**Kick-off: waterproof micro servo**

Makers of scale crawler cars and model boats need a small position servo for gear shifts, differential locks and rudders. Theirs get driven through mud and water, and the small ones fail first. We'll build 50,000 a year. It sells in the middle of the market: cost matters, but a leaking or stripped unit costs us the customer.

**It must fit**
- A 23.2 × 13.2 mm window in a 1.5 mm plate, entered lead first; tipping it in is fine.
- Two M3 screws at 28 mm centres. The mounting face is 15.5 mm above the base.
- Standard horns: 25-tooth spline, 5.9 mm across, with an M3 centre screw.
- The standard three-pin receiver plug at 2.54 mm, with the usual 50 Hz pulse. The lead is at least 300 mm long.

**Targets**
- At most 33 mm long and 32 mm high overall, and 18 g with the lead.
- Supply 4.8 to 7.4 V, and no more than 1 A at stall.
- Stall torque 0.216 N m at 6 V (2.2 kg on a 10 mm horn) and 0.255 N m at 7.4 V, for a few seconds. A third of that is held for long.
- 500 degrees per second unloaded at 6 V.
- At least 90 degrees of travel each way, with firm ends. Radios command 60.
- At most 1 degree of free play at the horn.
- A horn is pushed on with 50 N.
- IP67, −20 to 60 °C. Users tug the lead.

We're a components maker with our own lines: stamping, die casting, plastic and rubber moulding, turning, gear hobbing down to module 0.3, grinding and electronics assembly. Outside suppliers cover sintered and metal-injection-moulded parts, drawn profiles, plating, motors, sensors and fasteners. New tooling is acceptable where the volume carries it.

The designer's answer:

**1. What sets the size and the loads**

The window leaves about 23 × 13 mm for everything below the mounting face. The worst torque is the stall at 7.4 V. The motor chosen below gives 0.31 N m there, so I size for that and not for the rated 0.255. On a 10 mm horn it means a 31 N side pull. The other cases are the 50 N push from above, and water at every opening: two case seams, four screws, the lead and the turning shaft.

**2. Motor below, gears above, two shared axes**

A small brushed motor is cheap and needs only a simple bridge. It gives 1.0 mN m and 38,000 rpm at 6 V. A ratio of 380 makes that 600 degrees per second, a sixth of which is there for friction. A winding for 32,000 rpm would give 505, with only 1% in hand.

Five spur meshes give the ratio: 23/10 × 45/11 × 48/12 × 37/11 × 30/10 = 380. With each gear on its own axis in a row, the centre distances add up to 3.3 + 5.6 + 6 + 6 + 6 = 26.9 mm. That is longer than the window before any gear radius is added. So the train folds: gears 2 and 4 share one pin, and gear 3 runs free on the output's axis. The last three meshes all have 6.0 mm centres, with modules 0.2, 0.25 and 0.3 growing with the load.

The motor stands at one end, 6.7 mm from the middle. A round 9 mm can would reach 11.2 mm, and the case ends at 11.4. A can with 7 mm flats leaves room for a wall.

- Torque at 65% efficiency: 1.0 mN m × 380 × 0.65 = 0.247 N m at 6 V. Times 7.4 / 6, that is 0.305 at 7.4 V, taken as 0.31.
- Speed: 38,000 / 380 = 100 rpm, or 600 degrees per second, before friction.
- Current: 0.76 A × 7.4 / 6 = 0.94 A.

**3. A case in three pieces**

A cup with one lid would need a separate deck for the gears, with its own location errors. Instead the middle case includes the deck. Motor and potentiometer enter from below, gears from above, and a cover closes each end.

The pieces are PBT-GF30, which hardly swells in water, so gear centres stay put. Moulds suit 50,000 a year, but a moulded seat scatters over a zone of about 0.11 mm, too much for module 0.2. The deck's output bearing, pin seats and motor seat are therefore reamed in one jig, to 0.04 mm zones. The top cover's bush seat is reamed from its centre-pin socket.

**4. Gears and their loads**

- Gear 1 turns at 16,500 rpm with little torque. It is one acetal moulding, for low noise.
- The motor pinion and wheels 2 to 4 are brass, cut from drawn gear rod, because our finest hob is module 0.3.
- The pinions on wheels 2 to 4 are hardened 42CrMo4 with pressed spigots. Pinions 2 and 3 are metal injection moulded; pinion 4 is module 0.3 and is hobbed.
- The output gear, journal and spline are one piece of 7075-T6, turned, hobbed, broached and anodised.

The last mesh carries 0.31 N m / 4.5 mm = 69 N. With a form factor of 0.29, the output's tooth roots see 69 / (2.2 × 0.3 × 0.29) = 360 MPa, against a yield near 500. This aluminium gear is the wearing part, and its fatigue strength is only about 160 MPa, so repeated stalls can break teeth. It has to become hardened steel, about 1.5 g heavier, which isn't in the model yet.

**5. Holding the output without ball bearings**

A 6 × 10 × 3 mm shielded ball bearing would be wider than the 9.9 mm boss round the output, and add 1.7 mm of height. I use a brass bush, 1.3 mm long, on the dry side of the shaft seal. The lower bearing is the potentiometer's 1.5 mm hardened shaft in the deck.

The bearings lie 8.3 mm apart. Horn pull, taken at the shaft's top end, and tooth force (73 N along the line of action) load the bush with up to 53 + 47 = 100 N, or 100 / (5.9 × 1.3) = 13 MPa. The deck takes up to 22 + 26 = 48 N, or 48 / (1.5 × 1.95) = 16 MPa. That is a lot for a plastic bearing, and its wear needs a life test. Where the shaft enters the output, 4.3 mm above the middle of that bearing, it bends with 48 × 4.3 = 206 N mm. On a full 1.5 mm that is about 620 MPa, and about 710 at the flat, so the shaft has to be hardened.

A push closes 0.1 mm of play, then goes through gear 3 into the deck's boss. The potentiometer's rotor floats 0.3 mm each way, so its wiper takes no thrust.

**6. Position feedback and end stops**

The potentiometer's D-shaped shaft is a light press in the output, so no coupling adds lost motion. A magnetic sensor would avoid the wiper's wear, but needs a magnet and a sensor chip.

A 1 mm steel pin across the foot of the journal meets ribs in the top cover at 110 degrees each way. At stall the rib takes about 0.31 N m / 4.1 mm = 75 N.

**7. Keeping water out**

- **Seams:** each silicone gasket lies round a lip. The middle case bottoms on the covers and fixes the seam at 0.5 mm, so screw torque doesn't set the squeeze of about a quarter.
- **Shaft:** a 5.8 × 0.6 O-ring runs in a 6.85 mm groove. Its squeeze is 0.6 − (6.85 − 5.9) / 2 = 0.125 mm, or 21%. The groove's size and place and the bush's play can take 0.02 + 0.055 + 0.015 mm of that, which leaves 6%. So the groove must be cut in one setting with the bush seat. It must pass over the spline, so the spline has a 20 degree lead-in cone, 0.6 mm long.
- **Horn screw:** its thread is blind.
- **Case screws:** an O-ring lies under each head.
- **Lead:** a TPU grommet, moulded on the lead, is squeezed in a closed window. Its inner flange takes a tug.

**8. Electronics and wires**

The 12.7 × 9.5 mm board lies beside the motor and under the potentiometer, on four posts of the bottom cover. Three wires run to the potentiometer in a slack loop, and two to the motor. The loop lets the board come out with the base.

**Making**

- Case pieces: moulded; a slide forms the bottom cover's cable window.
- Gaskets: pressed silicone.
- Output bush: turned brass.
- Label: die-cut polyester film.
- Board: FR4, assembled on our electronics line.
- Bought: motor, potentiometer, lead with plug, pins, O-rings, and four 1.2 × 18 thread-forming screws.

**Assembly and service**

1. Press both pins into the deck. Glue in the potentiometer and the motor with its pinion.
2. Press the steel pinions into wheels 2 to 4. Fit gears 2, 1, 3 and 4, with grease.
3. Press the stop pin into the output, and the output onto the potentiometer's shaft to a gauged height, with an anvil under the shaft.
4. Lay the upper gasket. Fit seal and bush in the top cover, and lower it.
5. Draw the lead's crimped contacts through the base until the grommet snaps in, then latch them into the plug. Seat the board on sealant and solder, with the wires of motor and potentiometer passed through the lower gasket.
6. Fit the lower gasket, close the base and drive the screws with their seals. Test for leaks, then stick on the label.

For repair, four screws open the case and the board peels off its posts.

**Check against the brief**

- **Window: met by the rigid parts, with 0.1 mm to spare; to be tested with the gaskets.** The case is 22.8 × 12.6 mm. The grommet stands out 1.1 mm, so that end is tipped in first: √(22.8² + 3.85²) = 23.1 mm. The squeezed gaskets bulge about 0.2 mm on each side, which uses up the 23.2 mm, so they will brush the plate. If they jam, they must be made narrower.
- **Mounting: met.** The face is at 15.5 mm, and open 4 mm slots at 28 mm centres take the M3 shanks. A standard 5.5 mm head reaches in to 11.25 mm from the middle, where a plain end wall, at 11.3 with a blend at its foot, would be in its way. Heads of 4.5 mm would clear the blend, but overlap the slots by only 0.25 mm a side. So a 5.8 mm round seat, sunk 0.1 mm into each ear, sets the end wall back to 14 − 2.9 = 11.1 mm. With its rounded edge the slot is 4.15 mm wide at the seat, so standard heads bear on (5.5 − 4.15) / 2 = 0.67 mm a side. The wall's inside is at 10.47 mm, which leaves 0.63 mm round the gears, about as much as in the cover's skirt.
- **Overall size: met.** 29.7 mm long, 29.0 mm high.
- **Mass: about 16 g,** or 17.5 with a steel output gear, to be weighed.
- **Torque: met by calculation with the winding at 20 °C,** if the train's efficiency stays above 57%. **Missed at 60 °C and 6 V:** the copper has 16% more resistance, which leaves 0.247 / 1.16 = 0.213 N m, and a stall heats it further. This needs a stronger motor or a higher ratio. Repeated stalls will dent the aluminium teeth, one more reason for steel.
- **Holding a third for long:** motor heating to be tested. A third of 0.255 N m takes 0.34 mN m and 0.26 A at the motor, or 0.54 W in its 7.9 ohm winding. How hot that gets at 60 °C is still to be worked out.
- **Speed: met by calculation** if friction in the train and the shaft seal takes less than a sixth of the motor's stall torque: 600 × 5 / 6 = 500 degrees per second. That sixth is 0.17 mN m, or 0.17 × 380 × 0.65 = 42 mN m at the output, which would be 14 N of rubbing round the 5.9 mm shaft. The stall torque allows less: 0.247 − 0.216 = 0.031 N m, or 31 mN m, if the train itself keeps its 65%. The real drag is to be measured.
- **Supply and current: met by calculation at 20 °C,** 0.94 A at 7.4 V, with 6% in hand. At −20 °C the winding's copper has 16% less resistance, and a stall would draw 0.94 / 0.84 = 1.12 A, which is too much. There the controller has to pulse the bridge at 84%, which brings back 0.94 A and the same torque. This is still to be programmed and tested. At 4.8 V torque and speed fall with the voltage.
- **Travel: met,** 110 degrees each way. Whether the plastic ribs survive repeated runs into them at full speed is to be tested.
- **Free play: not shown to be met.** Backlash of 0.02 mm, 0.027 in the output's bearings and 0.014 from gear 4's give 0.061 / 4.5 = 0.8 degrees at the last mesh. The others add about 0.2 before tolerances, so the bearings need less play, and then a test.
- **Horn push:** 50 N on 1.4 mm² of the deck's boss is 35 MPa, to be tested.
- **IP67, temperature range and lead tug:** to be tested. The shaft seal is the likeliest leak, since it passes over 25 teeth in assembly.
- **Horn and plug: met.** The seal's lead-in leaves the spline only about 2.5 mm of full-height teeth. The lead is 350 mm long. Pulse response is to be tested.
- **Cost:** not costed. Reaming the case pieces is the extra I would defend first.

design.py (build123d, millimetres) builds the pieces and their assembly, and ends with product, the parts list, where each made piece names the folder of its shop programs. Its other words: bodies: what moves as one, the first standing still; joins: how the copies of a body hold; joints: a tree, each at 0 in the pose drawn; stops: copies that meet at the end of a range; couples: gears, screws, belts and cables; cables: drawn only; order: each copy with the way it comes from, and how far; show: about six seconds of the product at work; yearly: how many are made in a year; spec: the ratings, loads, sizes and flows of such a product; drives: what moves each axis; tools: tool points with their payload; tolerances: datums, sizes and fits that matter, by piece. Part 1 of 2:

FILE: design.py
"""Waterproof micro RC servo: a sealed three-piece case, five spur meshes and a 25-tooth output."""
import math
from collections import namedtuple

from build123d import *


# ---- Case. Its three pieces have their origin in the middle of the base; X points to the motor end.
CASE_L, CASE_W, CASE_R = 22.8, 12.6, 1.4
DRAFT, COVER_DRAFT = 0.6, 1.2
WALL = 1.0
BOTTOM_TOP, MIDDLE_TOP = 4.0, 13.85
SEAM, GASKET_W = 0.5, 0.6
SEAT_LAND, SEAT_DEPTH = 0.15, 0.15  # the gasket's seat falls toward the lip and keeps it in
GASKET_OUTER_T, GASKET_INNER_T = 0.67, 0.9      # squeezed by a quarter
MIDDLE_Z, TOP_Z = BOTTOM_TOP + SEAM, MIDDLE_TOP + SEAM
LIP_INSET, LIP_H, LIP_PLAY, LEAD_IN = 0.65, 1.4, 0.05, 0.15
LOWER_LIP_H = 1.1                   # short, so that lip and skirt fill
LOWER_LIP_Z, UPPER_LIP_Z = MIDDLE_Z - LOWER_LIP_H, MIDDLE_TOP + LIP_H
MIDDLE_WALL, WAIST_Z = 1.5, (LOWER_LIP_Z + UPPER_LIP_Z) / 2
DECK_Z = 14.3
POT_SEAT_Z, MOTOR_SEAT_Z = 13.3, 13.0
RIB_T, INSIDE_R, CORNER_R = 0.8, 0.25, 0.4
RELIEF_X, RELIEF_Y, RELIEF_R, RELIEF_H = 8.0, 3.0, 1.6, 0.7
ARCH_W, ARCH_TOP_W, ARCH_H, ARCH_R = 6.7, 4.6, 2.25, 0.9
WINDOW_X0, WINDOW_X1, TROUGH_X = -10.8, -9.4, -6.5      # behind the arch the grommet lies in a window that is closed all round
WINDOW_W, WINDOW_H, WINDOW_R, LEAD_Z = 4.8, 1.6, 0.75, 1.4

# ---- Top cover
EARS_L, EAR_Z, EAR_T, EAR_R = 29.7, 15.5, 2.5, 2.0
EAR_SEAT_X, EAR_SEAT_D, EAR_MOUTH, EAR_BLEND = 14.0, 4.0, 3.6, 0.35
EAR_HEAD_D, EAR_HEAD_SINK = 5.8, 0.1        # room for the standard 5.5 head of an M3 mounting screw
SHOULDER_Z, HIGH_SHOULDER_Z, STEP_X, STEP_RUN = 21.3, 22.0, -1.5, 0.9
PAD_Z, PAD_R, PAD_END_X, PAD_CORNER, PAD_DRAFT = 23.5, 5.7, 9.8, 1.2, 2
BOSS_Z, BOSS_R, NOSE_R, NOSE_NECK, BOSS_DRAFT = 24.7, 4.95, 1.45, 2.4, 4
NOTCHES, NOTCH_R, NOTCH_DEPTH = 5, 0.8, 0.45
RING_D, RING_H = 7.7, 0.15
EDGE_R = 0.3
LABEL_X, LABEL_L, LABEL_W, LABEL_R, LABEL_T = 5.5, 6.0, 8.0, 0.5, 0.1
LABEL_PLAY, LABEL_RECESS = 0.2, 0.15
CEILING_Z, LOW_CEILING_Z = 22.4, 20.3
GEAR_ROOM_R = 4.9
STOP_BACK, STOP_R = 30, 5.4         # the stop ribs reach back to this angle, and out into the wall
CLEAR, LIP_CLEAR = 0.25, 0.12       # between a moulded face and what passes it; on the diameter of the lip above the shaft seal
BUSH_D, BUSH_L, BUSH_GRIP, BUSH_CHAMFER = 7.2, 1.3, 0.04, 0.15
JOURNAL_PLAY = 0.03                 # on the diameter, in the bush

# ---- Screws and seals
SCREW_X, SCREW_Y = 9.65, 4.55
SCREW_D, SCREW_L, SCREW_PITCH, HEAD_D, HEAD_H = 1.2, 18, 0.4, 2.4, 0.65
SCREW_HOLE, POST_R = 1.3, 1.25
LOWER_POST_R = 1.5                  # in the middle case and the base
TONGUE_X, TONGUE_Y = 7.4, 2.4       # so far the lower lip reaches into the base
PILOT_D, PILOT_DEPTH = 1.05, 4.2
SCREW_RING, SCREW_RING_SEAT = (1.15, 0.3), (1.95, 0.22)     # bore and cord; diameter and depth of the seat, into which the head squeezes it
SHAFT_RING, SHAFT_RING_SEAT = (5.8, 0.6), (6.85, 0.75)

# ---- Gear train: 23/10 x 45/11 x 48/12 x 37/11 x 30/10 = 380:1
Gear = namedtuple("Gear", "module teeth shift z0 z1")
SHIFT = 0.35
MOTOR_PINION, WHEEL_1 = Gear(0.2, 10, SHIFT, 14.6, 16.9), Gear(0.2, 23, -SHIFT, 15.75, 16.75)
PINION_1, WHEEL_2 = Gear(0.2, 11, SHIFT, 14.5, WHEEL_1.z0), Gear(0.2, 45, -SHIFT, 14.5, 15.4)
PINION_2, WHEEL_3 = Gear(0.2, 12, SHIFT, WHEEL_2.z1, 17.1), Gear(0.2, 48, -SHIFT, 15.8, 16.8)
PINION_3, WHEEL_4 = Gear(0.25, 11, SHIFT, WHEEL_3.z1, 18.95), Gear(0.25, 37, -SHIFT, 17.2, 18.7)
PINION_4, WHEEL_5 = Gear(0.3, 10, SHIFT, WHEEL_4.z1, 22.3), Gear(0.3, 30, -SHIFT, 19.0, 21.2)
PRESSURE_ANGLE, BACKLASH, END_PLAY, RUN_PLAY = 20, 0.01, 0.05, 0.03
HARD_PLAY = 0.02                    # in the pinions' reamed bores, the deck's bearing and the motor's seat
SPIGOT_D, PRESS = 2.2, 0.03         # the wheels' reamed bore, and what the pinions' spigots are larger
SPIGOT_CHAMFER, BORE_CHAMFER = 0.1, 0.1


def centres(pinion, wheel):
    return pinion.module * (pinion.teeth + wheel.teeth) / 2


def tip_r(gear):
    return gear.module * (gear.teeth / 2 + gear.shift + 1)


def root_r(gear):
    return gear.module * (gear.teeth / 2 + gear.shift - 1.25)


OUTPUT_X, MOTOR_X = -5.4, 6.7
CENTRE_X = OUTPUT_X + centres(PINION_4, WHEEL_5)
FIRST_ARM, MOTOR_ARM, SPAN = centres(PINION_1, WHEEL_2), centres(MOTOR_PINION, WHEEL_1), MOTOR_X - CENTRE_X
FIRST_ANGLE = math.acos((FIRST_ARM ** 2 + SPAN ** 2 - MOTOR_ARM ** 2) / (2 * FIRST_ARM * SPAN))
OUTPUT, CENTRE, MOTOR = (OUTPUT_X, 0), (CENTRE_X, 0), (MOTOR_X, 0)
FIRST = (CENTRE_X + FIRST_ARM * math.cos(FIRST_ANGLE), -FIRST_ARM * math.sin(FIRST_ANGLE))
CENTRE_PIN_D, CENTRE_PIN_L, CENTRE_PIN_Z = 1.2, 12, 11.9
FIRST_PIN_D, FIRST_PIN_L, FIRST_PIN_Z = 1.0, 6, 13.1
PIN_GRIP = 0.01                     # the deck's reamed holes are that much under the pins
FIRST_SOCKET_PLAY = 0.15            # the deck alone places the first pin, and the cover backs it up
SPARE_HOLE_Z = 13.45                # its floor
PINION_WINDOW = 4.0
THRUST_R, THRUST_Z = 1.9, WHEEL_3.z0 - 2 * END_PLAY     # the deck's boss under gear 3: lower bearing and thrust face of the output

# ---- Output. Standard face: 25T servo spline, 5.9 across, with an M3 horn screw.
SPLINE_TEETH, SPLINE_D, SPLINE_ROOT, SPLINE_CHAMFER = 25, 5.9, 5.25, 0.45
SPLINE_ANGLE = 82                   # between the flanks of a groove
SEAL_LEAD_L, SEAL_LEAD_ANGLE, SEAL_LEAD_R = 0.6, 20, 0.5        # below the chamfer, the shaft seal's lead-in to ISO 3601-2, with both edges rounded
SPLINE_Z, SPLINE_RUN_OUT, OUTPUT_TOP = 24.9, 0.7, 29.0
HORN_SCREW, HORN_PITCH, HORN_THREAD, HORN_DRILL_DEPTH, HORN_SINK = 3, 0.5, 4.5, 5.3, 3.3
COLLAR_D, COLLAR_H, JOURNAL_FILLET, TIP_CHAMFER = 8.0, 0.1, 0.3, 0.15
TRAVEL = 110
STOP_PIN_D, STOP_PIN_L, STOP_PIN_REACH, STOP_PIN_Z, STOP_PIN_GRIP = 1.0, 4, 4.7, 21.82, 0.01    # it lies across the journal's foot
SOCKET_DEPTH, SOCKET_DRILL, SOCKET_DRILL_DEPTH, DRILL_ANGLE = 2.2, 1.15, 3.5, 140
SOCKET_GRIP = 0.005                 # a light, dry press on the D (broached H6, N6 once anodised, on h4), so that the potentiometer has no lost motion

# ---- Motor, potentiometer and board
MOTOR_D, MOTOR_FLATS, MOTOR_L, MOTOR_BELL = 9, 7, 11, 1.5
MOTOR_BOSS_D, MOTOR_BOSS_H, MOTOR_SHAFT = 3.2, 0.8, 1.0
MOTOR_CAP_D, MOTOR_CAP_H, MOTOR_LUG_Y = 2.6, 0.5, 2.6
MOTOR_PINION_BORE = MOTOR_SHAFT - 0.015     # pressed on
POT_D, POT_H, POT_SHAFT, POT_FLAT = 9, 4, 1.5, 0.6
POT_BUSH_D, POT_BUSH_H = 2.6, 0.4
POT_FLOAT = 0.3                     # of its rotor, each way: more than the output's end play, so that no thrust reaches the wiper
PARTITION_Z = 7.6
POT_KEY_Y, POT_LUG_X, POT_LUG_PITCH = 4.05, -3.2, 1.9
LUG_W, LUG_T, LUG_H = 0.9, 0.2, 1.1
SEAT_PLAY, POCKET_PLAY = 0.05, 0.13     # the second at the mouth of a drafted pocket
BOARD_X0, BOARD_X1, BOARD_W, BOARD_T, BOARD_Z = -9.8, 2.9, 9.5, 0.8, 5.3
BOARD_CORNER = 2.3                  # clears the screw posts
BOARD_RESTS, BOARD_POST_L = (OUTPUT_X, 0.4), 2.2
LEAD_PADS_X, LEAD_PAD_PITCH, LEAD_HOLE = -4.9, 1.4, 0.7
POT_PADS_X, POT_PAD_PITCH, WIRE_HOLE = -8.6, 1.3, 0.6
MOTOR_PADS_X, MOTOR_PAD_Y = -1.2, 3.3
LOOP_X, LOOP_R, LOOP_PITCH, LOOP_LOW, LOOP_HIGH = -1.5, 2.4, 0.6, 7.6, 8.6      # slack of the potentiometer's wires

# ---- Lead. Standard face: JR servo plug, three sockets at 2.54.
CORE_D, LEAD_WEB, WIRE_D = 1.1, 0.5, 0.5
GROMMET_NOSE, NOSE_W, NOSE_H, NOSE_Z = 1.1, 5.3, 2.05, 0.3
NOSE_TIP_W = 4.3                    # the tip fits into the window, and leads the nose through it
GROMMET_SQUEEZE = 0.15              # all round in the window
FLANGE_W, FLANGE_T, FLANGE_TOP = 6.5, 1.2, 3.0
PLUG_L, PLUG_W, PLUG_T, PLUG_PITCH = 14, 7.8, 2.6, 2.54
PLUG_BEVEL, PLUG_SOCKET, PLUG_ENTRY = 0.6, 0.9, 3
COIL_R, COIL_PITCH, COIL_QUARTERS, COIL_Z = 14.4, 1.2, 14, 1.7    # the rest of the 350 long lead, rolled up
TAIL_Z = 5.2                        # its end passes over the coil
# Arc by arc: radius and turn to the left; then height, twist and pitch of the cores at its end. The lead stays above the plane of the base
LEAD_RUN = [(3.5, 55, 0.8, 10, CORE_D), (3.5, -55, 1.4, 45, CORE_D), (3.6, -100, COIL_Z, 105, CORE_D), (12, 30, COIL_Z, 125, CORE_D), (40, -20, COIL_Z, 110, CORE_D),
            *[(COIL_R - k * COIL_PITCH / 4, 90, COIL_Z if k < COIL_QUARTERS - 1 else TAIL_Z, 90, CORE_D) for k in range(COIL_QUARTERS)],
            (75, -10, TAIL_Z, 90, CORE_D), (6, 100, PLUG_W / 2, 90, PLUG_PITCH)]

UP = (Align.CENTER, Align.CENTER, Align.MIN)
DOWN = (Align.CENTER, Align.CENTER, Align.MAX)
ABOVE, BELOW = [0, 0, 1], [0, 0, -1]
SCREWS = [(sx * SCREW_X, sy * SCREW_Y) for sx in (-1, 1) for sy in (-1, 1)]
NOSE_X, FLANGE_X = -CASE_L / 2 - GROMMET_NOSE, WINDOW_X1 + FLANGE_T
SEAL_Z = CEILING_Z + BUSH_L


def level(z):
    return Plane.XY.offset(z)


def polar(r, degrees):
    return r * math.cos(math.radians(degrees)), r * math.sin(math.radians(degrees))


def edges_at(part, z):
    return part.edges().filter_by(lambda e: abs(e.bounding_box().min.Z - z) < 1e-4 and abs(e.bounding_box().max.Z - z) < 1e-4)


def drafted(plan, z0, z1, angle=DRAFT, end_r=0):
    """A plan drawn from z0 to z1, narrowing by its draft, with a radius round its end."""
    with BuildPart() as prism:
        with BuildSketch(level(z0)):
            add(plan)
        extrude(amount=z1 - z0)
        draft(prism.faces().filter_by(lambda f: abs(f.normal_at().Z) < 0.5), level(z0), math.copysign(angle, z1 - z0))
        if end_r:
            fillet(edges_at(prism, z1), end_r)
    return prism.part


def outline(inset=0.0):
    """The case's plan, or a line that runs inside it."""
    with BuildSketch() as plan:
        RectangleRounded(CASE_L - 2 * inset, CASE_W - 2 * inset, max(CASE_R - inset, 0.4))
    return plan.sketch


def dish(inset, z0, z1):
    """A slope all round, from a line inside the case's plan to the lip."""
    with BuildPart() as slope:
        with BuildSketch(level(z0)):
            add(outline(inset))
        with BuildSketch(level(z1)):
            add(outline(LIP_INSET))
        loft(ruled=True)
    return slope.part


def room(inset, post_r=POST_R):
    """The plan inside a wall, with a post round each screw, and its corners rounded."""
    with BuildSketch() as plan:
        Rectangle(CASE_L - 2 * inset, CASE_W - 2 * inset)
        with Locations(*[(x + math.copysign(post_r, x), y + math.copysign(post_r, y)) for x, y in SCREWS]):
            RectangleRounded(4 * post_r, 4 * post_r, post_r, mode=Mode.SUBTRACT)
        offset(amount=-CORNER_R)
        offset(amount=CORNER_R)
    return plan.sketch


def tongues(play=0.0):
    """Where the lower lip reaches into the base: along both sides, and over the cable."""
    with BuildSketch() as plan:
        Rectangle(2 * (TONGUE_X + play), CASE_W)
        Rectangle(CASE_L, 2 * (TONGUE_Y + play), align=(Align.MAX, Align.CENTER))
    return plan.sketch


def sector(r, start, end):
    with BuildSketch() as plan:
        with BuildLine():
            arc = CenterArc((0, 0), r, start, end - start)
            Polyline(arc @ 1, (0, 0), arc @ 0)
        make_face()
    return plan.sketch


def teeth(gear):
    """Involute teeth, the first one on +X."""
    angle, pitch = math.radians(PRESSURE_ANGLE), 360 / gear.teeth
    base, root, tip = gear.module * gear.teeth / 2 * math.cos(angle), root_r(gear), tip_r(gear)
    at_pitch = (math.pi / 2 + 2 * gear.shift * math.tan(angle) - BACKLASH / gear.module) / gear.teeth

    def half(r):
        roll = math.acos(min(base / r, 1))
        return math.degrees(at_pitch + math.tan(angle) - angle - math.tan(roll) + roll)

    foot = max(base, root)
    flank = (foot, (foot + tip) / 2, tip)
    with BuildSketch() as plan:
        with BuildLine():
            for at in (k * pitch for k in range(gear.teeth)):
                for side in (-1, 1):
                    ThreePointArc(*[polar(r, at + side * half(r)) for r in flank])
                    if foot > root:
                        Line(polar(root, at + side * half(foot)), polar(foot, at + side * half(foot)))
                ThreePointArc(polar(tip, at - half(tip)), polar(tip, at), polar(tip, at + half(tip)))
                ThreePointArc(polar(root, at + half(foot)), polar(root, at + pitch / 2), polar(root, at + pitch - half(foot)))
        make_face()
    return plan.sketch


def motor_plan(play=0.0):
    with BuildSketch() as plan:
        Circle(MOTOR_D / 2 + play)
        Rectangle(MOTOR_FLATS + 2 * play, 2 * MOTOR_D, mode=Mode.INTERSECT)
    return plan.sketch


def d_plan(play=0.0):
    """The D of the potentiometer's shaft."""
    with BuildSketch() as plan:
        Circle(POT_SHAFT / 2 + play)
        with Locations((POT_FLAT + play, 0)):
            Rectangle(POT_SHAFT, 2 * POT_SHAFT, align=(Align.MIN, Align.CENTER), mode=Mode.SUBTRACT)
    return plan.sketch


def arch():
    """The section of the cable entry."""
    with BuildSketch() as section:
        Polygon((-ARCH_W / 2, 0), (ARCH_W / 2, 0), (ARCH_TOP_W / 2, ARCH_H), (-ARCH_TOP_W / 2, ARCH_H), align=None)
        fillet(section.vertices().group_by(Axis.Y)[-1], ARCH_R)
    return section.sketch


def window(grow=0.0):
    """The section of the grommet's seat."""
    with BuildSketch() as section:
        with Locations((0, LEAD_Z)):
            RectangleRounded(WINDOW_W + 2 * grow, WINDOW_H + 2 * grow, WINDOW_R + grow)
    return section.sketch


def lead_section():
    with BuildSketch() as section:
        with Locations((0, LEAD_Z)):
            with GridLocations(CORE_D, 0, 3, 1):
                Circle(CORE_D / 2)
            Rectangle(2 * CORE_D, LEAD_WEB)
    return section.sketch


def motor_room(play):
    """The plan round the can; the two screws beside it run in open grooves."""
    with BuildSketch() as plan:
        with Locations(MOTOR):
            add(motor_plan(play))
        for side in (-1, 1):
            SlotCenterPoint(((MOTOR_X + SCREW_X) / 2, side * SCREW_Y / 2), (SCREW_X, side * SCREW_Y), SCREW_D + 2 * play)
    return plan.sketch


def top_skin():
    """The outside of the top cover, as one solid."""
    with BuildPart() as ears:
        with BuildSketch(level(TOP_Z)):
            RectangleRounded(EARS_L, CASE_W, EAR_R)
        extrude(amount=EAR_Z + EAR_T - TOP_Z, taper=COVER_DRAFT)
        split(bisect_by=level(EAR_Z))
        with BuildSketch(level(EAR_Z)):
            with GridLocations(2 * EAR_SEAT_X, 0, 2, 1):
                Circle(EAR_SEAT_D / 2)
            with GridLocations(EARS_L, 0, 2, 1):
                Rectangle(EARS_L - 2 * EAR_SEAT_X, EAR_MOUTH)
        extrude(amount=EAR_T, mode=Mode.SUBTRACT)
        fillet(ears.edges().filter_by(lambda e: e.length > EAR_T - 0.1 and abs(e.center().X) > EARS_L / 2 - 0.1 and abs(e.center().Y) < EAR_MOUTH / 2 + 0.2), EDGE_R + 0.1)
        fillet(edges_at(ears, EAR_Z + EAR_T), EDGE_R)
    with BuildPart() as blend:
        # The blend at the root of each ear runs out round the corners
        ear_top = EAR_Z + EAR_T
        with BuildSketch(level(TOP_Z)):
            add(outline())
        extrude(amount=LOW_CEILING_Z - TOP_Z, taper=COVER_DRAFT)
        with Locations((0, 0, ear_top)):
            Box(EARS_L, 2 * CASE_W, EDGE_R, align=DOWN)
        fillet(edges_at(blend, ear_top).filter_by(lambda e: abs(e.center().X) < CASE_L / 2 and abs(e.center().Y) < CASE_W / 2), EAR_BLEND)
        with BuildSketch(Plane.YZ):
            with Locations((0, ear_top - EDGE_R / 2)):
                Trapezoid(CASE_W - EDGE_R, EDGE_R + EAR_BLEND, 30, align=(Align.CENTER, Align.MIN))
        extrude(amount=EAR_SEAT_X - EAR_SEAT_D / 2 - EDGE_R, both=True, mode=Mode.INTERSECT)
    with BuildPart() as pad:
        with BuildSketch(level(LOW_CEILING_Z)) as plan:
            with Locations(OUTPUT):
                Circle(PAD_R)
                Rectangle(PAD_END_X - OUTPUT_X, 2 * PAD_R, align=(Align.MIN, Align.CENTER))
            fillet(plan.vertices().group_by(Axis.X)[-1], PAD_CORNER)
        extrude(amount=PAD_Z - LOW_CEILING_Z, taper=PAD_DRAFT)
        fillet(edges_at(pad, PAD_Z), EDGE_R + 0.1)
    with BuildPart() as boss:
        with BuildSketch(mode=Mode.PRIVATE) as plan:
            with Locations(OUTPUT):
                Circle(BOSS_R)
                with PolarLocations(BOSS_R + NOTCH_R - NOTCH_DEPTH, NOTCHES, 180):
                    Circle(NOTCH_R, mode=Mode.SUBTRACT)
            with Locations(CENTRE):
                Circle(NOSE_R)
                Rectangle(2 * NOSE_R, NOSE_NECK, align=(Align.MAX, Align.CENTER))
            fillet(plan.vertices().filter_by(lambda v: abs(v.Y) > 0.1 and abs(v.X - CENTRE_X) > 0.9), EDGE_R + 0.15)
        add(drafted(plan.sketch, PAD_Z, BOSS_Z, BOSS_DRAFT))
        fillet(edges_at(boss, BOSS_Z), EDGE_R)
    with BuildPart() as skin:
        with BuildSketch(level(TOP_Z)):
            add(outline())
        extrude(amount=HIGH_SHOULDER_Z - TOP_Z, taper=COVER_DRAFT)
        with BuildSketch(Plane.XZ):
            Polygon((-CASE_L, SHOULDER_Z), (STEP_X, SHOULDER_Z), (STEP_X + STEP_RUN, HIGH_SHOULDER_Z), (-CASE_L, HIGH_SHOULDER_Z), align=None)
        extrude(amount=CASE_W, both=True, mode=Mode.SUBTRACT)
        fillet(skin.edges().filter_by(lambda e: e.bounding_box().min.Z > SHOULDER_Z - 0.1 and abs(e.center().X - STEP_X - STEP_RUN / 2) < STEP_RUN and abs(e.center().Y) < 1), 2 * EDGE_R)
        fillet(skin.edges().filter_by(lambda e: e.bounding_box().min.Z > SHOULDER_Z - 0.1 and (abs(e.center().Y) > 1 or abs(e.center().X) > PAD_END_X)), EDGE_R)
        add([ears.part, blend.part, pad.part, boss.part])
        # Seats for the heads of the mounting screws, open to the top, which set the end walls back
        with Locations(*[(side * EAR_SEAT_X, 0, ear_top - EAR_HEAD_SINK) for side in (-1, 1)]):
            Cylinder(EAR_HEAD_D / 2, PAD_Z - ear_top + EAR_HEAD_SINK, align=UP, mode=Mode.SUBTRACT)
        with Locations((*OUTPUT, BOSS_Z)):
            Cone(RING_D / 2, RING_D / 2 - RING_H / 2, RING_H, align=UP)
        with BuildSketch(level(PAD_Z)):
            with Locations((LABEL_X, 0)):
                RectangleRounded(LABEL_L + 2 * LABEL_PLAY, LABEL_W + 2 * LABEL_PLAY, LABEL_R + LABEL_PLAY)
        extrude(amount=-LABEL_RECESS, mode=Mode.SUBTRACT)
    return skin.part


def make_top_cover(bush_seat=BUSH_D - BUSH_GRIP):
    with BuildPart() as cover:
        add(top_skin())
        # Skirt round the lip of the middle case, which bottoms on the ledge
        with BuildSketch(level(TOP_Z)):
            add(outline(LIP_INSET - LIP_PLAY))
        extrude(amount=UPPER_LIP_Z - TOP_Z, mode=Mode.SUBTRACT)
        # Gear room
        add(drafted(room(WALL - 0.1), UPPER_LIP_Z, LOW_CEILING_Z, end_r=INSIDE_R), mode=Mode.SUBTRACT)
        with BuildSketch(mode=Mode.PRIVATE) as plan:
            with Locations(OUTPUT):
                Circle(GEAR_ROOM_R)
                Rectangle(SCREW_X - POST_R - 0.2 - OUTPUT_X, 2 * GEAR_ROOM_R, align=(Align.MIN, Align.CENTER))
            fillet(plan.vertices().group_by(Axis.X)[-1], 0.5)
        add(drafted(plan.sketch, LOW_CEILING_Z, CEILING_Z, end_r=INSIDE_R), mode=Mode.SUBTRACT)
        # Boss for the first pin, tied to the wall; its heel keeps gear 1 down
        heel = WHEEL_1.z1 + CLEAR
        with BuildSketch(level(CEILING_Z)):
            with Locations(FIRST):
                Circle(POST_R + FIRST_SOCKET_PLAY / 2)
                Rectangle(RIB_T, CASE_W / 2 + FIRST[1] - WALL + 0.2, align=(Align.CENTER, Align.MAX))
        extrude(amount=heel - CEILING_Z)
        # Room for the tips of wheels 3, 5, 1 and 4
        with Locations((*OUTPUT, UPPER_LIP_Z)):
            Cylinder(tip_r(WHEEL_3) + CLEAR - END_PLAY, WHEEL_4.z0 - UPPER_LIP_Z, align=UP, mode=Mode.SUBTRACT)
        with Locations((*OUTPUT, WHEEL_4.z1)):
            Cylinder(GEAR_ROOM_R, LOW_CEILING_Z - WHEEL_4.z1, align=UP, mode=Mode.SUBTRACT)
        with Locations((*FIRST, UPPER_LIP_Z)):
            Cylinder(tip_r(WHEEL_1) + CLEAR, heel - UPPER_LIP_Z, align=UP, mode=Mode.SUBTRACT)
        with Locations((*CENTRE, WHEEL_1.z1)):
            Cylinder(FIRST_ARM - FIRST_PIN_D / 2 + 0.2, WHEEL_4.z1 + 2 * CLEAR - END_PLAY - WHEEL_1.z1, align=UP, mode=Mode.SUBTRACT)
        # Two stop ribs, which also keep the output down; the stop pin lies flat against them
        with BuildSketch(level(CEILING_Z)):
            with Locations(OUTPUT):
                add([sector(STOP_R, *angles) for angles in ((STOP_BACK, 180 - TRAVEL), (TRAVEL - 180, -STOP_BACK))])
                for side in (-1, 1):
                    Rectangle(2 * CASE_W, STOP_PIN_D, rotation=side * (180 - TRAVEL), mode=Mode.SUBTRACT)
        extrude(amount=WHEEL_5.z1 + COLLAR_H + 2 * END_PLAY - CEILING_Z)
        # Reamed seat of the bush, the groove of the shaft seal, which the bush closes, and the lip above it
        with Locations((*OUTPUT, WHEEL_5.z1)):
            Cylinder(bush_seat / 2, SEAL_Z - WHEEL_5.z1, align=UP, mode=Mode.SUBTRACT)
            Cylinder(SHAFT_RING_SEAT[0] / 2, SEAL_Z + SHAFT_RING_SEAT[1] - WHEEL_5.z1, align=UP, mode=Mode.SUBTRACT)
            Cylinder((SPLINE_D + LIP_CLEAR) / 2, BOSS_Z, align=UP, mode=Mode.SUBTRACT)
        # Pin sockets and screw pilots, each with a lead-in
        sockets = [(CENTRE, CENTRE_PIN_D + 0.02, CEILING_Z, CENTRE_PIN_Z + CENTRE_PIN_L + CLEAR - END_PLAY),
                   (FIRST, FIRST_PIN_D + FIRST_SOCKET_PLAY, heel, FIRST_PIN_Z + FIRST_PIN_L + CLEAR),
                   *[(at, PILOT_D, UPPER_LIP_Z, UPPER_LIP_Z + PILOT_DEPTH) for at in SCREWS]]
        for at, d, mouth, end in sockets:
            with Locations((*at, mouth)):
                Cylinder(d / 2, end - mouth, align=UP, mode=Mode.SUBTRACT)
                Cone(d / 2 + LEAD_IN, d / 2, LEAD_IN, align=UP, mode=Mode.SUBTRACT)
    return cover.part


def make_middle_case():
    with BuildPart() as case:
        with BuildSketch(level(MIDDLE_Z)):
            add(outline())
        extrude(amount=MIDDLE_TOP - MIDDLE_Z, taper=DRAFT)
        # The two seats and lips that carry the gaskets
        for z, depth in ((MIDDLE_Z, SEAT_DEPTH), (MIDDLE_TOP, -SEAT_DEPTH)):
            land = SEAT_LAND + (z - MIDDLE_Z) * math.tan(math.radians(DRAFT))
            add(dish(land, z, z + depth), mode=Mode.SUBTRACT)
        with BuildSketch(level(LOWER_LIP_Z)):
            add(outline(LIP_INSET))
        extrude(amount=UPPER_LIP_Z - LOWER_LIP_Z)
        chamfer(edges_at(case, LOWER_LIP_Z) + edges_at(case, UPPER_LIP_Z), LEAD_IN)
        # Beside the screws and the motor, where it is thin, the lower lip only backs the gasket and bottoms on the base's rim
        with BuildSketch(level(LOWER_LIP_Z)):
            add(outline())
            add(tongues(), mode=Mode.SUBTRACT)
        extrude(amount=BOTTOM_TOP - LOWER_LIP_Z, mode=Mode.SUBTRACT)
        with BuildSketch(level(DECK_Z)):
            add(room(MIDDLE_WALL, POST_R + 0.1))
        extrude(amount=LIP_H, mode=Mode.SUBTRACT)
        # Room for potentiometer, board and motor
        add(drafted(room(MIDDLE_WALL, LOWER_POST_R), LOWER_LIP_Z, POT_SEAT_Z, end_r=INSIDE_R), mode=Mode.SUBTRACT)
        with Locations((*OUTPUT, LOWER_LIP_Z)):
            Cone(POT_D / 2 + POCKET_PLAY, POT_D / 2 + SEAT_PLAY - 0.01, POT_SEAT_Z - LOWER_LIP_Z, align=UP, mode=Mode.SUBTRACT)
        with BuildSketch(level(LOWER_LIP_Z)):
            Polygon(*BOARD_OUTLINE, align=None)
            offset(amount=2 * SEAT_PLAY)
        extrude(amount=BOARD_Z + BOARD_T + 2 * END_PLAY - LOWER_LIP_Z, mode=Mode.SUBTRACT)
        # Motor pocket: seat, a partition that ends above the board, and two ribs
        partition_x = MOTOR_X - MOTOR_FLATS / 2 - SEAT_PLAY - WALL / 2
        with Locations((partition_x, 0, POT_SEAT_Z)):
            Box(CASE_L / 2 - WALL - partition_x, CASE_W - 2 * WALL, POT_SEAT_Z - MOTOR_SEAT_Z, align=(Align.MIN, Align.CENTER, Align.MAX))
        with BuildSketch(mode=Mode.PRIVATE) as pocket:
            with Locations((partition_x - 0.02, 0)):
                Rectangle(WALL, CASE_W - 2 * WALL)
            with Locations(MOTOR):
                with GridLocations(0, MOTOR_D + 3 * SEAT_PLAY + WALL, 1, 2):
                    Rectangle(RIB_T + 0.1, WALL)
        add([drafted(rib, POT_SEAT_Z, PARTITION_Z, DRAFT - 0.1) for rib in pocket.faces()])
        add(drafted(motor_room(POCKET_PLAY), LOWER_LIP_Z, MOTOR_SEAT_Z, DRAFT - 0.1), mode=Mode.SUBTRACT)
        # Ribs that key the potentiometer and keep the board down
        with BuildSketch(mode=Mode.PRIVATE) as ribs:
            with Locations(*[(x, side * (POT_KEY_Y + MIDDLE_WALL / 2)) for x in BOARD_RESTS for side in (-1, 1)]):
                Rectangle(RIB_T + 0.1, MIDDLE_WALL)
        add([drafted(rib, POT_SEAT_Z, BOARD_Z + BOARD_T + 2 * END_PLAY, DRAFT - 0.1) for rib in ribs.faces()])
        # Boss under gear 3, cut back for wheel 2: it takes a push on the output and the side load of its lower end
        with BuildSketch(level(DECK_Z)):
            with Locations(OUTPUT):
                Circle(THRUST_R)
            with Locations(CENTRE):
                Circle(tip_r(WHEEL_2) + LEAD_IN, mode=Mode.SUBTRACT)
        extrude(amount=THRUST_Z - DECK_Z)
        # Boss of the centre pin, tied to the partition, and the thrust faces of gears 2 and 1
        with Locations((*CENTRE, POT_SEAT_Z)):
            Cone(CENTRE_PIN_D + 0.15, CENTRE_PIN_D + 0.2, POT_SEAT_Z - CENTRE_PIN_Z + RIB_T, align=DOWN)
            Box(partition_x - CENTRE_X, 2 * RIB_T, POT_SEAT_Z - CENTRE_PIN_Z + RIB_T, align=(Align.MIN, Align.CENTER, Align.MAX))
        with Locations((*CENTRE, DECK_Z)):
            Cylinder(CENTRE_PIN_D, WHEEL_2.z0 - 2 * END_PLAY - DECK_Z, align=UP)
        with Locations((*FIRST, DECK_Z)):
            Cylinder(root_r(PINION_1) - 0.1, PINION_1.z0 - END_PLAY - DECK_Z, align=UP)
        with Locations((*CENTRE, CENTRE_PIN_Z)):
            Cylinder((CENTRE_PIN_D - PIN_GRIP) / 2, CENTRE_PIN_L, align=UP, mode=Mode.SUBTRACT)
        # The first pin's seat goes through to the motor's face, and the spare hole opposite is blind
        with Locations((*FIRST, MOTOR_SEAT_Z), (FIRST[0], -FIRST[1], SPARE_HOLE_Z)):
            Cylinder((FIRST_PIN_D - PIN_GRIP) / 2, FIRST_PIN_L, align=UP, mode=Mode.SUBTRACT)
        with Locations((*OUTPUT, POT_SEAT_Z)):
            Cylinder((POT_BUSH_D + SEAT_PLAY) / 2, POT_BUSH_H + END_PLAY, align=UP, mode=Mode.SUBTRACT)
            Cylinder((POT_SHAFT + HARD_PLAY) / 2, CASE_L, align=UP, mode=Mode.SUBTRACT)
        with Locations((*MOTOR, DECK_Z)):
            CounterBoreHole((MOTOR_BOSS_D + HARD_PLAY) / 2, PINION_WINDOW / 2, DECK_Z - MOTOR_SEAT_Z - MOTOR_BOSS_H, DECK_Z - MOTOR_SEAT_Z)
        for at, d, mouth in ((OUTPUT, POT_BUSH_D + SEAT_PLAY, POT_SEAT_Z), (MOTOR, MOTOR_BOSS_D + HARD_PLAY, MOTOR_SEAT_Z)):
            with Locations((*at, mouth)):
                Cone(d / 2 + LEAD_IN, d / 2, LEAD_IN, align=UP, mode=Mode.SUBTRACT)
        # Screw holes: at the cable end drafted both ways from their waist, at the motor end down to their grooves
        with Locations(*[(x, y, WAIST_Z) for x, y in SCREWS if x < 0]):
            Cone(SCREW_HOLE / 2 - 0.03, SCREW_HOLE / 2 + 0.03, UPPER_LIP_Z - WAIST_Z, align=UP, mode=Mode.SUBTRACT)
            Cone(SCREW_HOLE / 2 + 0.03, SCREW_HOLE / 2 - 0.03, WAIST_Z - LOWER_LIP_Z, align=DOWN, mode=Mode.SUBTRACT)
        with Locations(*[(x, y, MOTOR_SEAT_Z) for x, y in SCREWS if x > 0]):
            Cone(SCREW_HOLE / 2 - 0.02, SCREW_HOLE / 2 + 0.01, UPPER_LIP_Z - MOTOR_SEAT_Z, align=UP, mode=Mode.SUBTRACT)
    return case.part


def make_bottom_cover():
    with BuildPart() as cover:
        add(drafted(outline(), BOTTOM_TOP, 0))
        fillet(edges_at(cover, 0), LEAD_IN)
        # The tray
        add(drafted(room(WALL, LOWER_POST_R), BOTTOM_TOP, WALL, end_r=INSIDE_R), mode=Mode.SUBTRACT)
        # Reliefs for the screw heads; the floor steps up over them
        with BuildSketch(level(WALL)):
            with GridLocations(2 * RELIEF_X + CASE_W, 2 * RELIEF_Y + CASE_W, 2, 2):
                RectangleRounded(CASE_W + 2 * RIB_T, CASE_W + 2 * RIB_T, RELIEF_R + RIB_T)
            add(outline(LIP_INSET), mode=Mode.INTERSECT)
        extrude(amount=RELIEF_H + RIB_T - WALL)
        with BuildSketch():
            with GridLocations(2 * RELIEF_X + CASE_W, 2 * RELIEF_Y + CASE_W, 2, 2):
                RectangleRounded(CASE_W, CASE_W, RELIEF_R)
        extrude(amount=RELIEF_H, mode=Mode.SUBTRACT)
        # Cable entry: the arch leads to a window in a thickened wall, over a sill that is part of the floor
        with Locations((-CASE_L / 2 + LIP_INSET, 0, WALL)):
            Box(WINDOW_X1 + CASE_L / 2 - LIP_INSET, 2 * SCREW_Y - SCREW_HOLE, LOWER_LIP_Z - END_PLAY - WALL, align=(Align.MIN, Align.CENTER, Align.MIN))
        with BuildSketch(Plane.YZ.offset(WINDOW_X0)):
            add(arch())
        extrude(amount=-CASE_L / 2, mode=Mode.SUBTRACT)
        with BuildSketch(Plane.YZ.offset(WINDOW_X0)):
            add(window())
        extrude(amount=WINDOW_X1 - WINDOW_X0, mode=Mode.SUBTRACT)
        # The trough by which the grommet goes in from inside, with room for its flange
        with BuildSketch(Plane.YZ.offset(WINDOW_X1)):
            add(window())
            with Locations((0, LEAD_Z)):
                Rectangle(FLANGE_W + 2 * SEAT_PLAY, LOWER_LIP_Z, align=(Align.CENTER, Align.MIN))
        extrude(amount=TROUGH_X - WINDOW_X1, mode=Mode.SUBTRACT)
        # Skirt round the tongues of the middle case
        with BuildSketch(level(LOWER_LIP_Z - END_PLAY)):
            add(outline(LIP_INSET - LIP_PLAY))
            add(tongues(LEAD_IN), mode=Mode.INTERSECT)
        extrude(amount=LOWER_LIP_H, mode=Mode.SUBTRACT)
        # Posts that carry the board by its rim, clear of its parts, tied to the wall
        post_y = BOARD_W / 2 - RIB_T / 2
        with BuildSketch(mode=Mode.PRIVATE) as posts:
            with Locations(*[(x, side * post_y) for x in BOARD_RESTS for side in (-1, 1)]):
                SlotOverall(BOARD_POST_L, RIB_T)
        add([drafted(post, WALL, BOARD_Z) for post in posts.faces()])
        with Locations(*[(x, side * BOARD_W / 2, WALL) for x in BOARD_RESTS for side in (-1, 1)]):
            Box(RIB_T, WALL + 0.2, LOWER_LIP_Z - WALL - 0.1, align=UP)
        # Room for the motor's end, and a rest under it that stands clear, so that the cover always shuts
        with BuildSketch(level(RELIEF_H + RIB_T)):
            add(motor_room(POCKET_PLAY))
        extrude(amount=BOTTOM_TOP, mode=Mode.SUBTRACT)
        with Locations((*MOTOR, WALL)):
            Cylinder(MOTOR_CAP_D / 2, MOTOR_SEAT_Z - MOTOR_L - MOTOR_CAP_H - CLEAR - WALL, align=UP)
        # Screw holes with the seats of their seals
        with Locations(*[(*at, RELIEF_H) for at in SCREWS]):
            Cylinder(SCREW_HOLE / 2, BOTTOM_TOP, align=UP, mode=Mode.SUBTRACT)
            Cylinder(SCREW_RING_SEAT[0] / 2, SCREW_RING_SEAT[1], align=UP, mode=Mode.SUBTRACT)
    return cover.part


def make_gasket():
    """A wedge-shaped cord round the lip, thick inside; the origin is in the middle plane of its outer edge."""
    rim = LIP_INSET - GASKET_W
    with BuildPart() as gasket:
        with BuildSketch(level(-GASKET_OUTER_T / 2)):
            add(outline(rim))
        extrude(amount=GASKET_OUTER_T)
        fillet(edges_at(gasket, -GASKET_OUTER_T / 2), GASKET_OUTER_T / 4)
        add(dish(rim, GASKET_OUTER_T / 2, GASKET_INNER_T - GASKET_OUTER_T / 2))
        with BuildSketch():
            add(outline(LIP_INSET))
        extrude(amount=GASKET_INNER_T, both=True, mode=Mode.SUBTRACT)
    return gasket.part


def make_grommet():
    """Moulded on the lead, to whose insulation it bonds: the flange hands a pull to the wall, and the nose snaps out over the sill."""
    with BuildPart() as grommet:
        for x, z, size in ((WINDOW_X0, NOSE_Z + NOSE_H / 2, (NOSE_W, NOSE_H, ARCH_R)), (NOSE_X, LEAD_Z, (NOSE_TIP_W, WINDOW_H, WINDOW_R))):
            with BuildSketch(Plane.YZ.offset(x)):
                with Locations((0, z)):
                    RectangleRounded(*size)
        loft()
        # Neck and flange
        with BuildSketch(Plane.YZ.offset(WINDOW_X0)):
            add(window(GROMMET_SQUEEZE))
        extrude(amount=WINDOW_X1 - WINDOW_X0)
        with BuildSketch(Plane.YZ.offset(WINDOW_X1)) as flange:
            with Locations((0, LEAD_Z)):
                Rectangle(FLANGE_W, FLANGE_TOP - LEAD_Z, align=(Align.CENTER, Align.MIN))
            fillet(flange.vertices().group_by(Axis.Y)[-1], EDGE_R)
            add(window())
        extrude(amount=FLANGE_T)
        with BuildSketch(Plane.YZ.offset(NOSE_X)):
            add(lead_section())
        extrude(amount=FLANGE_X - NOSE_X, mode=Mode.SUBTRACT)
    return grommet.part


def make_output_bush():
    """The output's upper bearing, on the dry side of the seal; the origin is the middle of its underside."""
    with BuildPart() as bush:
        Cylinder(BUSH_D / 2, BUSH_L, align=UP)
        chamfer(edges_at(bush, BUSH_L), BUSH_CHAMFER)
        Hole((SPLINE_D + JOURNAL_PLAY) / 2)
    return bush.part


def make_label():
    with BuildPart() as label:
        with BuildSketch():
            RectangleRounded(LABEL_L, LABEL_W, LABEL_R)
        extrude(amount=LABEL_T)
    return label.part


def plain_gear(gear, bore):
    """A brass gear with a lead-in at the top of its bore; the origin is the middle of its underside."""
    with BuildPart() as wheel:
        with BuildSketch():
            add(teeth(gear))
            Circle(bore / 2, mode=Mode.SUBTRACT)
        extrude(amount=gear.z1 - gear.z0)
        chamfer(wheel.edges().filter_by(lambda e: e.is_closed).sort_by(Axis.Z)[-1], BORE_CHAMFER)
    return wheel.part


def spigot_length(wheel):
    """The spigot stands a little below its wheel, as the gear's thrust face."""
    return wheel.z1 - wheel.z0 + END_PLAY


def spigot_pinion(gear, wheel, bore, seat=SPIGOT_D + PRESS):
    """A steel pinion; its origin is the shoulder on which its wheel is pressed."""
    with BuildPart() as pinion:
        Cylinder(seat / 2, spigot_length(wheel), align=DOWN)
        chamfer(pinion.edges().sort_by(Axis.Z)[0], SPIGOT_CHAMFER)
        with BuildSketch():
            add(teeth(gear))
        extrude(amount=gear.z1 - gear.z0)
        Hole(bore / 2)
    return pinion.part


def make_motor_pinion():
    return plain_gear(MOTOR_PINION, MOTOR_PINION_BORE)


def make_gear_1():
    with BuildPart() as gear:
        with BuildSketch():
            add(teeth(WHEEL_1))
        extrude(amount=WHEEL_1.z1 - WHEEL_1.z0)
        with BuildSketch():
            add(teeth(PINION_1))
        extrude(amount=PINION_1.z0 - PINION_1.z1)
        Hole((FIRST_PIN_D + RUN_PLAY) / 2)
    return gear.part


def make_wheel_2():
    return plain_gear(WHEEL_2, SPIGOT_D)


def make_wheel_3():
    return plain_gear(WHEEL_3, SPIGOT_D)


def make_wheel_4():
    return plain_gear(WHEEL_4, SPIGOT_D)


def make_pinion_2():
    return spigot_pinion(PINION_2, WHEEL_2, CENTRE_PIN_D + HARD_PLAY)


def make_pinion_3():
    return spigot_pinion(PINION_3, WHEEL_3, POT_SHAFT + HARD_PLAY)


def make_pinion_4():
    return spigot_pinion(PINION_4, WHEEL_4, CENTRE_PIN_D + HARD_PLAY)


def drill_point(d):
    return d / 2 / math.tan(math.radians(DRILL_ANGLE / 2))


def spline_grooves():
    """Parallel V grooves, which run out into the journal."""
    depth = (SPLINE_D - SPLINE_ROOT) / 2 + 0.1
    half = depth * math.tan(math.radians(SPLINE_ANGLE / 2))
    with BuildPart() as groove:
        for z, root in ((SPLINE_Z, SPLINE_D / 2 + 0.01), (SPLINE_Z + SPLINE_RUN_OUT, SPLINE_ROOT / 2), (OUTPUT_TOP + 1, SPLINE_ROOT / 2)):
            with BuildSketch(level(z - WHEEL_5.z0)):
                Polygon((root, 0), (root + depth, -half), (root + depth, half), align=None)
        loft(ruled=True)
    return [place * groove.part for place in PolarLocations(0, SPLINE_TEETH).local_locations]


def seal_lead_in():
    """The two edges of the cone that opens the shaft seal, as radius and depth below the output's end; the upper one lies on the chamfer."""
    rise = SEAL_LEAD_L * math.tan(math.radians(SEAL_LEAD_ANGLE))
    return [(SPLINE_D / 2 - rise, SPLINE_CHAMFER - rise), (SPLINE_D / 2, SPLINE_CHAMFER - rise + SEAL_LEAD_L)]


def make_output_gear():
    """Gear, journal and spline in one; the origin is the middle of the gear's underside."""
    face, top = WHEEL_5.z1 - WHEEL_5.z0, OUTPUT_TOP - WHEEL_5.z0
    core, collar, tip = HORN_SCREW - HORN_PITCH, face + COLLAR_H, tip_r(WHEEL_5)
    lead_in = [(r, top - depth) for r, depth in reversed(seal_lead_in())]
    with BuildPart() as output:
        with BuildSketch(Plane.XZ) as blank:
            Polygon((0, 0), (tip + TIP_CHAMFER, 0), (tip + TIP_CHAMFER, face - 2 * TIP_CHAMFER), (tip - TIP_CHAMFER, face), (COLLAR_D / 2, face), (COLLAR_D / 2, collar),
                    (SPLINE_D / 2, collar), *lead_in, (SPLINE_D / 2 - SPLINE_CHAMFER, top), (0, top), align=None)
            fillet(blank.vertices().sort_by_distance((SPLINE_D / 2, collar))[0], JOURNAL_FILLET)
            fillet([blank.vertices().sort_by_distance(edge)[0] for edge in lead_in], SEAL_LEAD_R)
        revolve(axis=Axis.Z)
        with BuildSketch():
            add(teeth(WHEEL_5))
        extrude(amount=top, mode=Mode.INTERSECT)
        add(spline_grooves(), mode=Mode.SUBTRACT)
        # Blind thread for the horn screw
        with BuildSketch(Plane.XZ):
            Polygon((0, top), (HORN_SINK / 2, top), (HORN_SCREW / 2, top - (HORN_SINK - HORN_SCREW) / 2), (HORN_SCREW / 2, top - HORN_THREAD), (core / 2, top - HORN_THREAD),
                    (core / 2, top - HORN_DRILL_DEPTH), (0, top - HORN_DRILL_DEPTH - drill_point(core)), align=None)
        revolve(axis=Axis.Z, mode=Mode.SUBTRACT)
        # D socket for the potentiometer's shaft, with room for the broach's chips
        with BuildSketch():
            add(d_plan(-SOCKET_GRIP / 2))
        extrude(amount=SOCKET_DEPTH, mode=Mode.SUBTRACT)
        with BuildSketch(Plane.XZ):
            Polygon((0, 0), (SOCKET_DRILL / 2, 0), (SOCKET_DRILL / 2, SOCKET_DRILL_DEPTH), (0, SOCKET_DRILL_DEPTH + drill_point(SOCKET_DRILL)), align=None)
        revolve(axis=Axis.Z, mode=Mode.SUBTRACT)
        # Cross hole for the stop pin, on the side away from pinion 4; the chips are blown out through it
        with BuildSketch(Plane.YZ):
            with Locations((0, STOP_PIN_Z - WHEEL_5.z0)):
                Circle((STOP_PIN_D - STOP_PIN_GRIP) / 2)
        extrude(amount=-tip, mode=Mode.SUBTRACT)
    return output.part


LEAD_PADS = [(LEAD_PADS_X, k * LEAD_PAD_PITCH) for k in (-1, 0, 1)]     # signal, plus, ground
POT_PADS = [(POT_PADS_X, k * POT_PAD_PITCH) for k in (-1, 0, 1)]        # 3.3 V, wiper, ground
MOTOR_PADS = [(MOTOR_PADS_X, k * MOTOR_PAD_Y) for k in (-1, 1)]

BOARD_OUTLINE = [(BOARD_X1, -BOARD_W / 2), (BOARD_X1, BOARD_W / 2), (BOARD_X0 + BOARD_CORNER, BOARD_W / 2), (BOARD_X0, BOARD_W / 2 - BOARD_CORNER),
                 (BOARD_X0, BOARD_CORNER - BOARD_W / 2), (BOARD_X0 + BOARD_CORNER, -BOARD_W / 2)]


def make_board():
    with BuildPart() as board:
        with BuildSketch():
            Polygon(*BOARD_OUTLINE, align=None)
            with Locations(*LEAD_PADS):
                Circle(LEAD_HOLE / 2, mode=Mode.SUBTRACT)
            with Locations(*POT_PADS, *MOTOR_PADS):
                Circle(WIRE_HOLE / 2, mode=Mode.SUBTRACT)
        extrude(amount=BOARD_T)
    return board.part


# ---- Bought parts

def make_motor():
    """Flat can with end bell and two flat solder lugs; the origin is the middle of its front face."""
    with BuildPart() as motor:
        with BuildSketch():
            add(motor_plan())
        extrude(amount=-MOTOR_L)
        fillet(edges_at(motor, 0), EDGE_R)
        Cylinder(MOTOR_BOSS_D / 2, MOTOR_BOSS_H, align=UP)
        with Locations((0, 0, -MOTOR_L)):
            Cylinder(MOTOR_CAP_D / 2, MOTOR_CAP_H, align=DOWN)
            with GridLocations(0, 2 * MOTOR_LUG_Y, 1, 2):
                Box(LUG_H, LUG_W, LUG_T, align=DOWN)
        with Locations((0, 0, MOTOR_BOSS_H)):
            Hole((MOTOR_SHAFT + RUN_PLAY) / 2, MOTOR_L + MOTOR_BOSS_H)
        with Locations((0, 0, -WALL)):
            Cylinder(MOTOR_FLATS / 2 - 0.4, MOTOR_L - WALL - MOTOR_BELL, align=DOWN, mode=Mode.SUBTRACT)
    return motor.part


def make_motor_rotor():
    with BuildPart() as rotor:
        with Locations((0, 0, END_PLAY - MOTOR_L)):
            Cylinder(MOTOR_SHAFT / 2, MOTOR_L + MOTOR_PINION.z1 - MOTOR_SEAT_Z, align=UP)
        chamfer(rotor.edges().sort_by(Axis.Z)[-1], 0.1)
        with Locations((0, 0, -WALL - END_PLAY)):
            Cylinder(MOTOR_FLATS / 2 - 0.6, MOTOR_L - WALL - MOTOR_BELL - 2 * END_PLAY, align=DOWN)
    return rotor.part


def make_potentiometer():
    """Round body with two key slots, a bush and three lugs; the origin is the middle of its front face."""
    with BuildPart() as pot:
        Cylinder(POT_D / 2, POT_H, align=DOWN)
        chamfer(edges_at(pot, 0), EDGE_R)
        with GridLocations(0, 2 * (POT_KEY_Y - SEAT_PLAY) + WALL, 1, 2):
            Box(RIB_T + 0.1 + SEAT_PLAY, WALL, POT_H, align=DOWN, mode=Mode.SUBTRACT)
        Cylinder(POT_BUSH_D / 2, POT_BUSH_H, align=UP)
        with Locations((POT_LUG_X, 0, -POT_H)):
            with GridLocations(0, POT_LUG_PITCH, 1, 3):
                Box(LUG_T, LUG_W, LUG_H + 0.4, align=DOWN)
        Hole((POT_SHAFT + SEAT_PLAY) / 2)
        with Locations((0, 0, -WALL)):
            Cylinder(POT_D / 2 - WALL, POT_H - 2 * WALL, align=DOWN, mode=Mode.SUBTRACT)
    return pot.part


def make_potentiometer_shaft():
    """Its rear end shows in the back of the body, and stands on an anvil while the output is pressed on."""
    shoulder = WHEEL_5.z0 - END_PLAY - POT_SEAT_Z
    with BuildPart() as shaft:
        with Locations((0, 0, -WALL - POT_FLOAT)):
            Cylinder(POT_D / 2 - WALL - 0.2, POT_H - 2 * WALL - 2 * POT_FLOAT, align=DOWN)
        with Locations((0, 0, -POT_H)):
            Cylinder(POT_SHAFT / 2, POT_H + shoulder + SOCKET_DEPTH, align=UP)
        chamfer(shaft.edges().sort_by(Axis.Z)[-1], 2 * LEAD_IN)
        with Locations((POT_FLAT, 0, shoulder)):
            Box(POT_SHAFT, POT_SHAFT, SOCKET_DEPTH, align=(Align.MIN, Align.CENTER, Align.MIN), mode=Mode.SUBTRACT)
    return shaft.part


def make_pin(d, length):
    with BuildPart() as pin:
        Cylinder(d / 2, length, align=UP)
        chamfer(pin.edges().filter_by(GeomType.CIRCLE), d / 10)
    return pin.part


def make_screw():
    with BuildPart() as screw:
        Cylinder(HEAD_D / 2, HEAD_H, align=UP)
        fillet(edges_at(screw, HEAD_H), EDGE_R)
        with BuildSketch(level(HEAD_H)):
            Rectangle(SCREW_D + 0.2, SCREW_D / 4)
            Rectangle(SCREW_D / 4, SCREW_D + 0.2)
        extrude(amount=0.1 - HEAD_H, taper=8, mode=Mode.SUBTRACT)
        Cylinder(SCREW_D / 2, SCREW_L, align=DOWN)
        chamfer(edges_at(screw, -SCREW_L), SCREW_PITCH / 2)
    return screw.part


def make_o_ring(bore, cord):
    with BuildPart() as ring:
        Torus((bore + cord) / 2, cord / 2)
    return ring.part


def make_plug():
    """The origin is the middle of its back, where the cores go in."""
    with BuildPart() as plug:
        Box(PLUG_L, PLUG_W, PLUG_T, align=(Align.MIN, Align.CENTER, Align.CENTER))
        # Keying bevels, sockets and the windows of their latches
        chamfer(plug.edges().filter_by(Axis.X).group_by(Axis.Z)[0], PLUG_BEVEL)
        with Locations((PLUG_L, 0, 0)):
            with GridLocations(0, PLUG_PITCH, 1, 3):
                Box(PLUG_L, PLUG_SOCKET, PLUG_SOCKET, mode=Mode.SUBTRACT)
        with Locations((PLUG_L - 4.5, 0, PLUG_T / 2)):
            with GridLocations(0, PLUG_PITCH, 1, 3):
                Box(3, 1.5, 0.8, mode=Mode.SUBTRACT)
        with BuildSketch(Plane.YZ):
            with GridLocations(PLUG_PITCH, 0, 3, 1):
                Circle(CORE_D / 2 + SEAT_PLAY)
        extrude(amount=PLUG_ENTRY, mode=Mode.SUBTRACT)
    return plug.part


# ---- Where things lie

def meshed(gear, at, mate, mate_at, mate_turn):
    """The turn at which a gear's teeth lie in the gaps of its mate."""
    toward = math.degrees(math.atan2(at[1] - mate_at[1], at[0] - mate_at[0]))
    return toward + 180 - 180 / gear.teeth + (toward - mate_turn) * mate.teeth / gear.teeth


def placed(at, z, turn=0.0):
    return Location((*at, z), (0, 0, turn))


def round_face(at, d, z):
    """An upright bore or spigot, as the drawings name it."""
    return {"at": [*at, z], "d": round(d, 3)}


def lead_stations():
    """Place, heading, twist and pitch of the lead after each arc; the last is at the plug."""
    at, heading, stations = Vector(NOSE_X, 0), 180, []
    for r, turn, z, twist, pitch in LEAD_RUN:
        at += Vector(*polar(2 * r * math.sin(math.radians(abs(turn) / 2)), heading + turn / 2))
        heading += turn
        stations.append((Vector(at.X, at.Y, z), Vector(*polar(1, heading)), twist, pitch))
    return stations


def plug_place():
    at, heading, _, _ = lead_stations()[-1]
    return Plane(at, x_dir=heading, z_dir=heading.cross(Vector(ABOVE))).location


def lead_core(k):
    """Core k (-1 signal, 0 plus, 1 ground): from its pad, through the grommet, and up on edge round the coil into the plug."""
    way = [(Vector(*LEAD_PADS[k + 1], BOARD_Z), Vector(BELOW)), *[(Vector(x, k * CORE_D, LEAD_Z), Vector(-1, 0, 0)) for x in (FLANGE_X, NOSE_X)]]
    for at, heading, twist, pitch in lead_stations():
        across, down = polar(k * pitch, twist)
        way.append((at + heading.cross(Vector(ABOVE)) * across + Vector(BELOW) * down, heading))
    way.append((way[-1][0] + heading * PLUG_ENTRY, heading))
    return [["case", list(point), list(heading)] for point, heading in way]


def pot_wire(k):
    """From its pad, round a loop that lets the board come out of the case, to its lug."""
    r, rise = LOOP_R + k * LOOP_PITCH, LOOP_LOW - BOARD_Z - BOARD_T
    way = [((*POT_PADS[k + 1], BOARD_Z + BOARD_T), ABOVE), ((POT_PADS_X + rise, k * POT_PAD_PITCH, LOOP_LOW), (1, 0, 0)), ((LOOP_X, r, LOOP_LOW), (1, 0, 0)),
           ((LOOP_X + r, 0, (LOOP_LOW + LOOP_HIGH) / 2), (0, -1, 0.2)), ((LOOP_X, -r, LOOP_HIGH), (-1, 0, 0)),
           ((OUTPUT_X + POT_LUG_X + LUG_T / 2, -k * POT_LUG_PITCH, LOOP_HIGH), (-1, 0, 0))]
    return [["case", list(point), list(heading)] for point, heading in way]


def motor_wire(side):
    """Down from its pad and along the floor; the bow lets the base stand off with the board."""
    z = MOTOR_SEAT_Z - MOTOR_L - LUG_T - WIRE_D / 2
    return [["case", [MOTOR_PADS_X, side * MOTOR_PAD_Y, BOARD_Z], [0, 0, -1]], ["case", [MOTOR_PADS_X + BOARD_Z - z, side * MOTOR_LUG_Y, z], [1, 0, 0]],
            ["case", [MOTOR_X - LUG_H / 2, side * MOTOR_LUG_Y, z], [1, 0, 0]]]
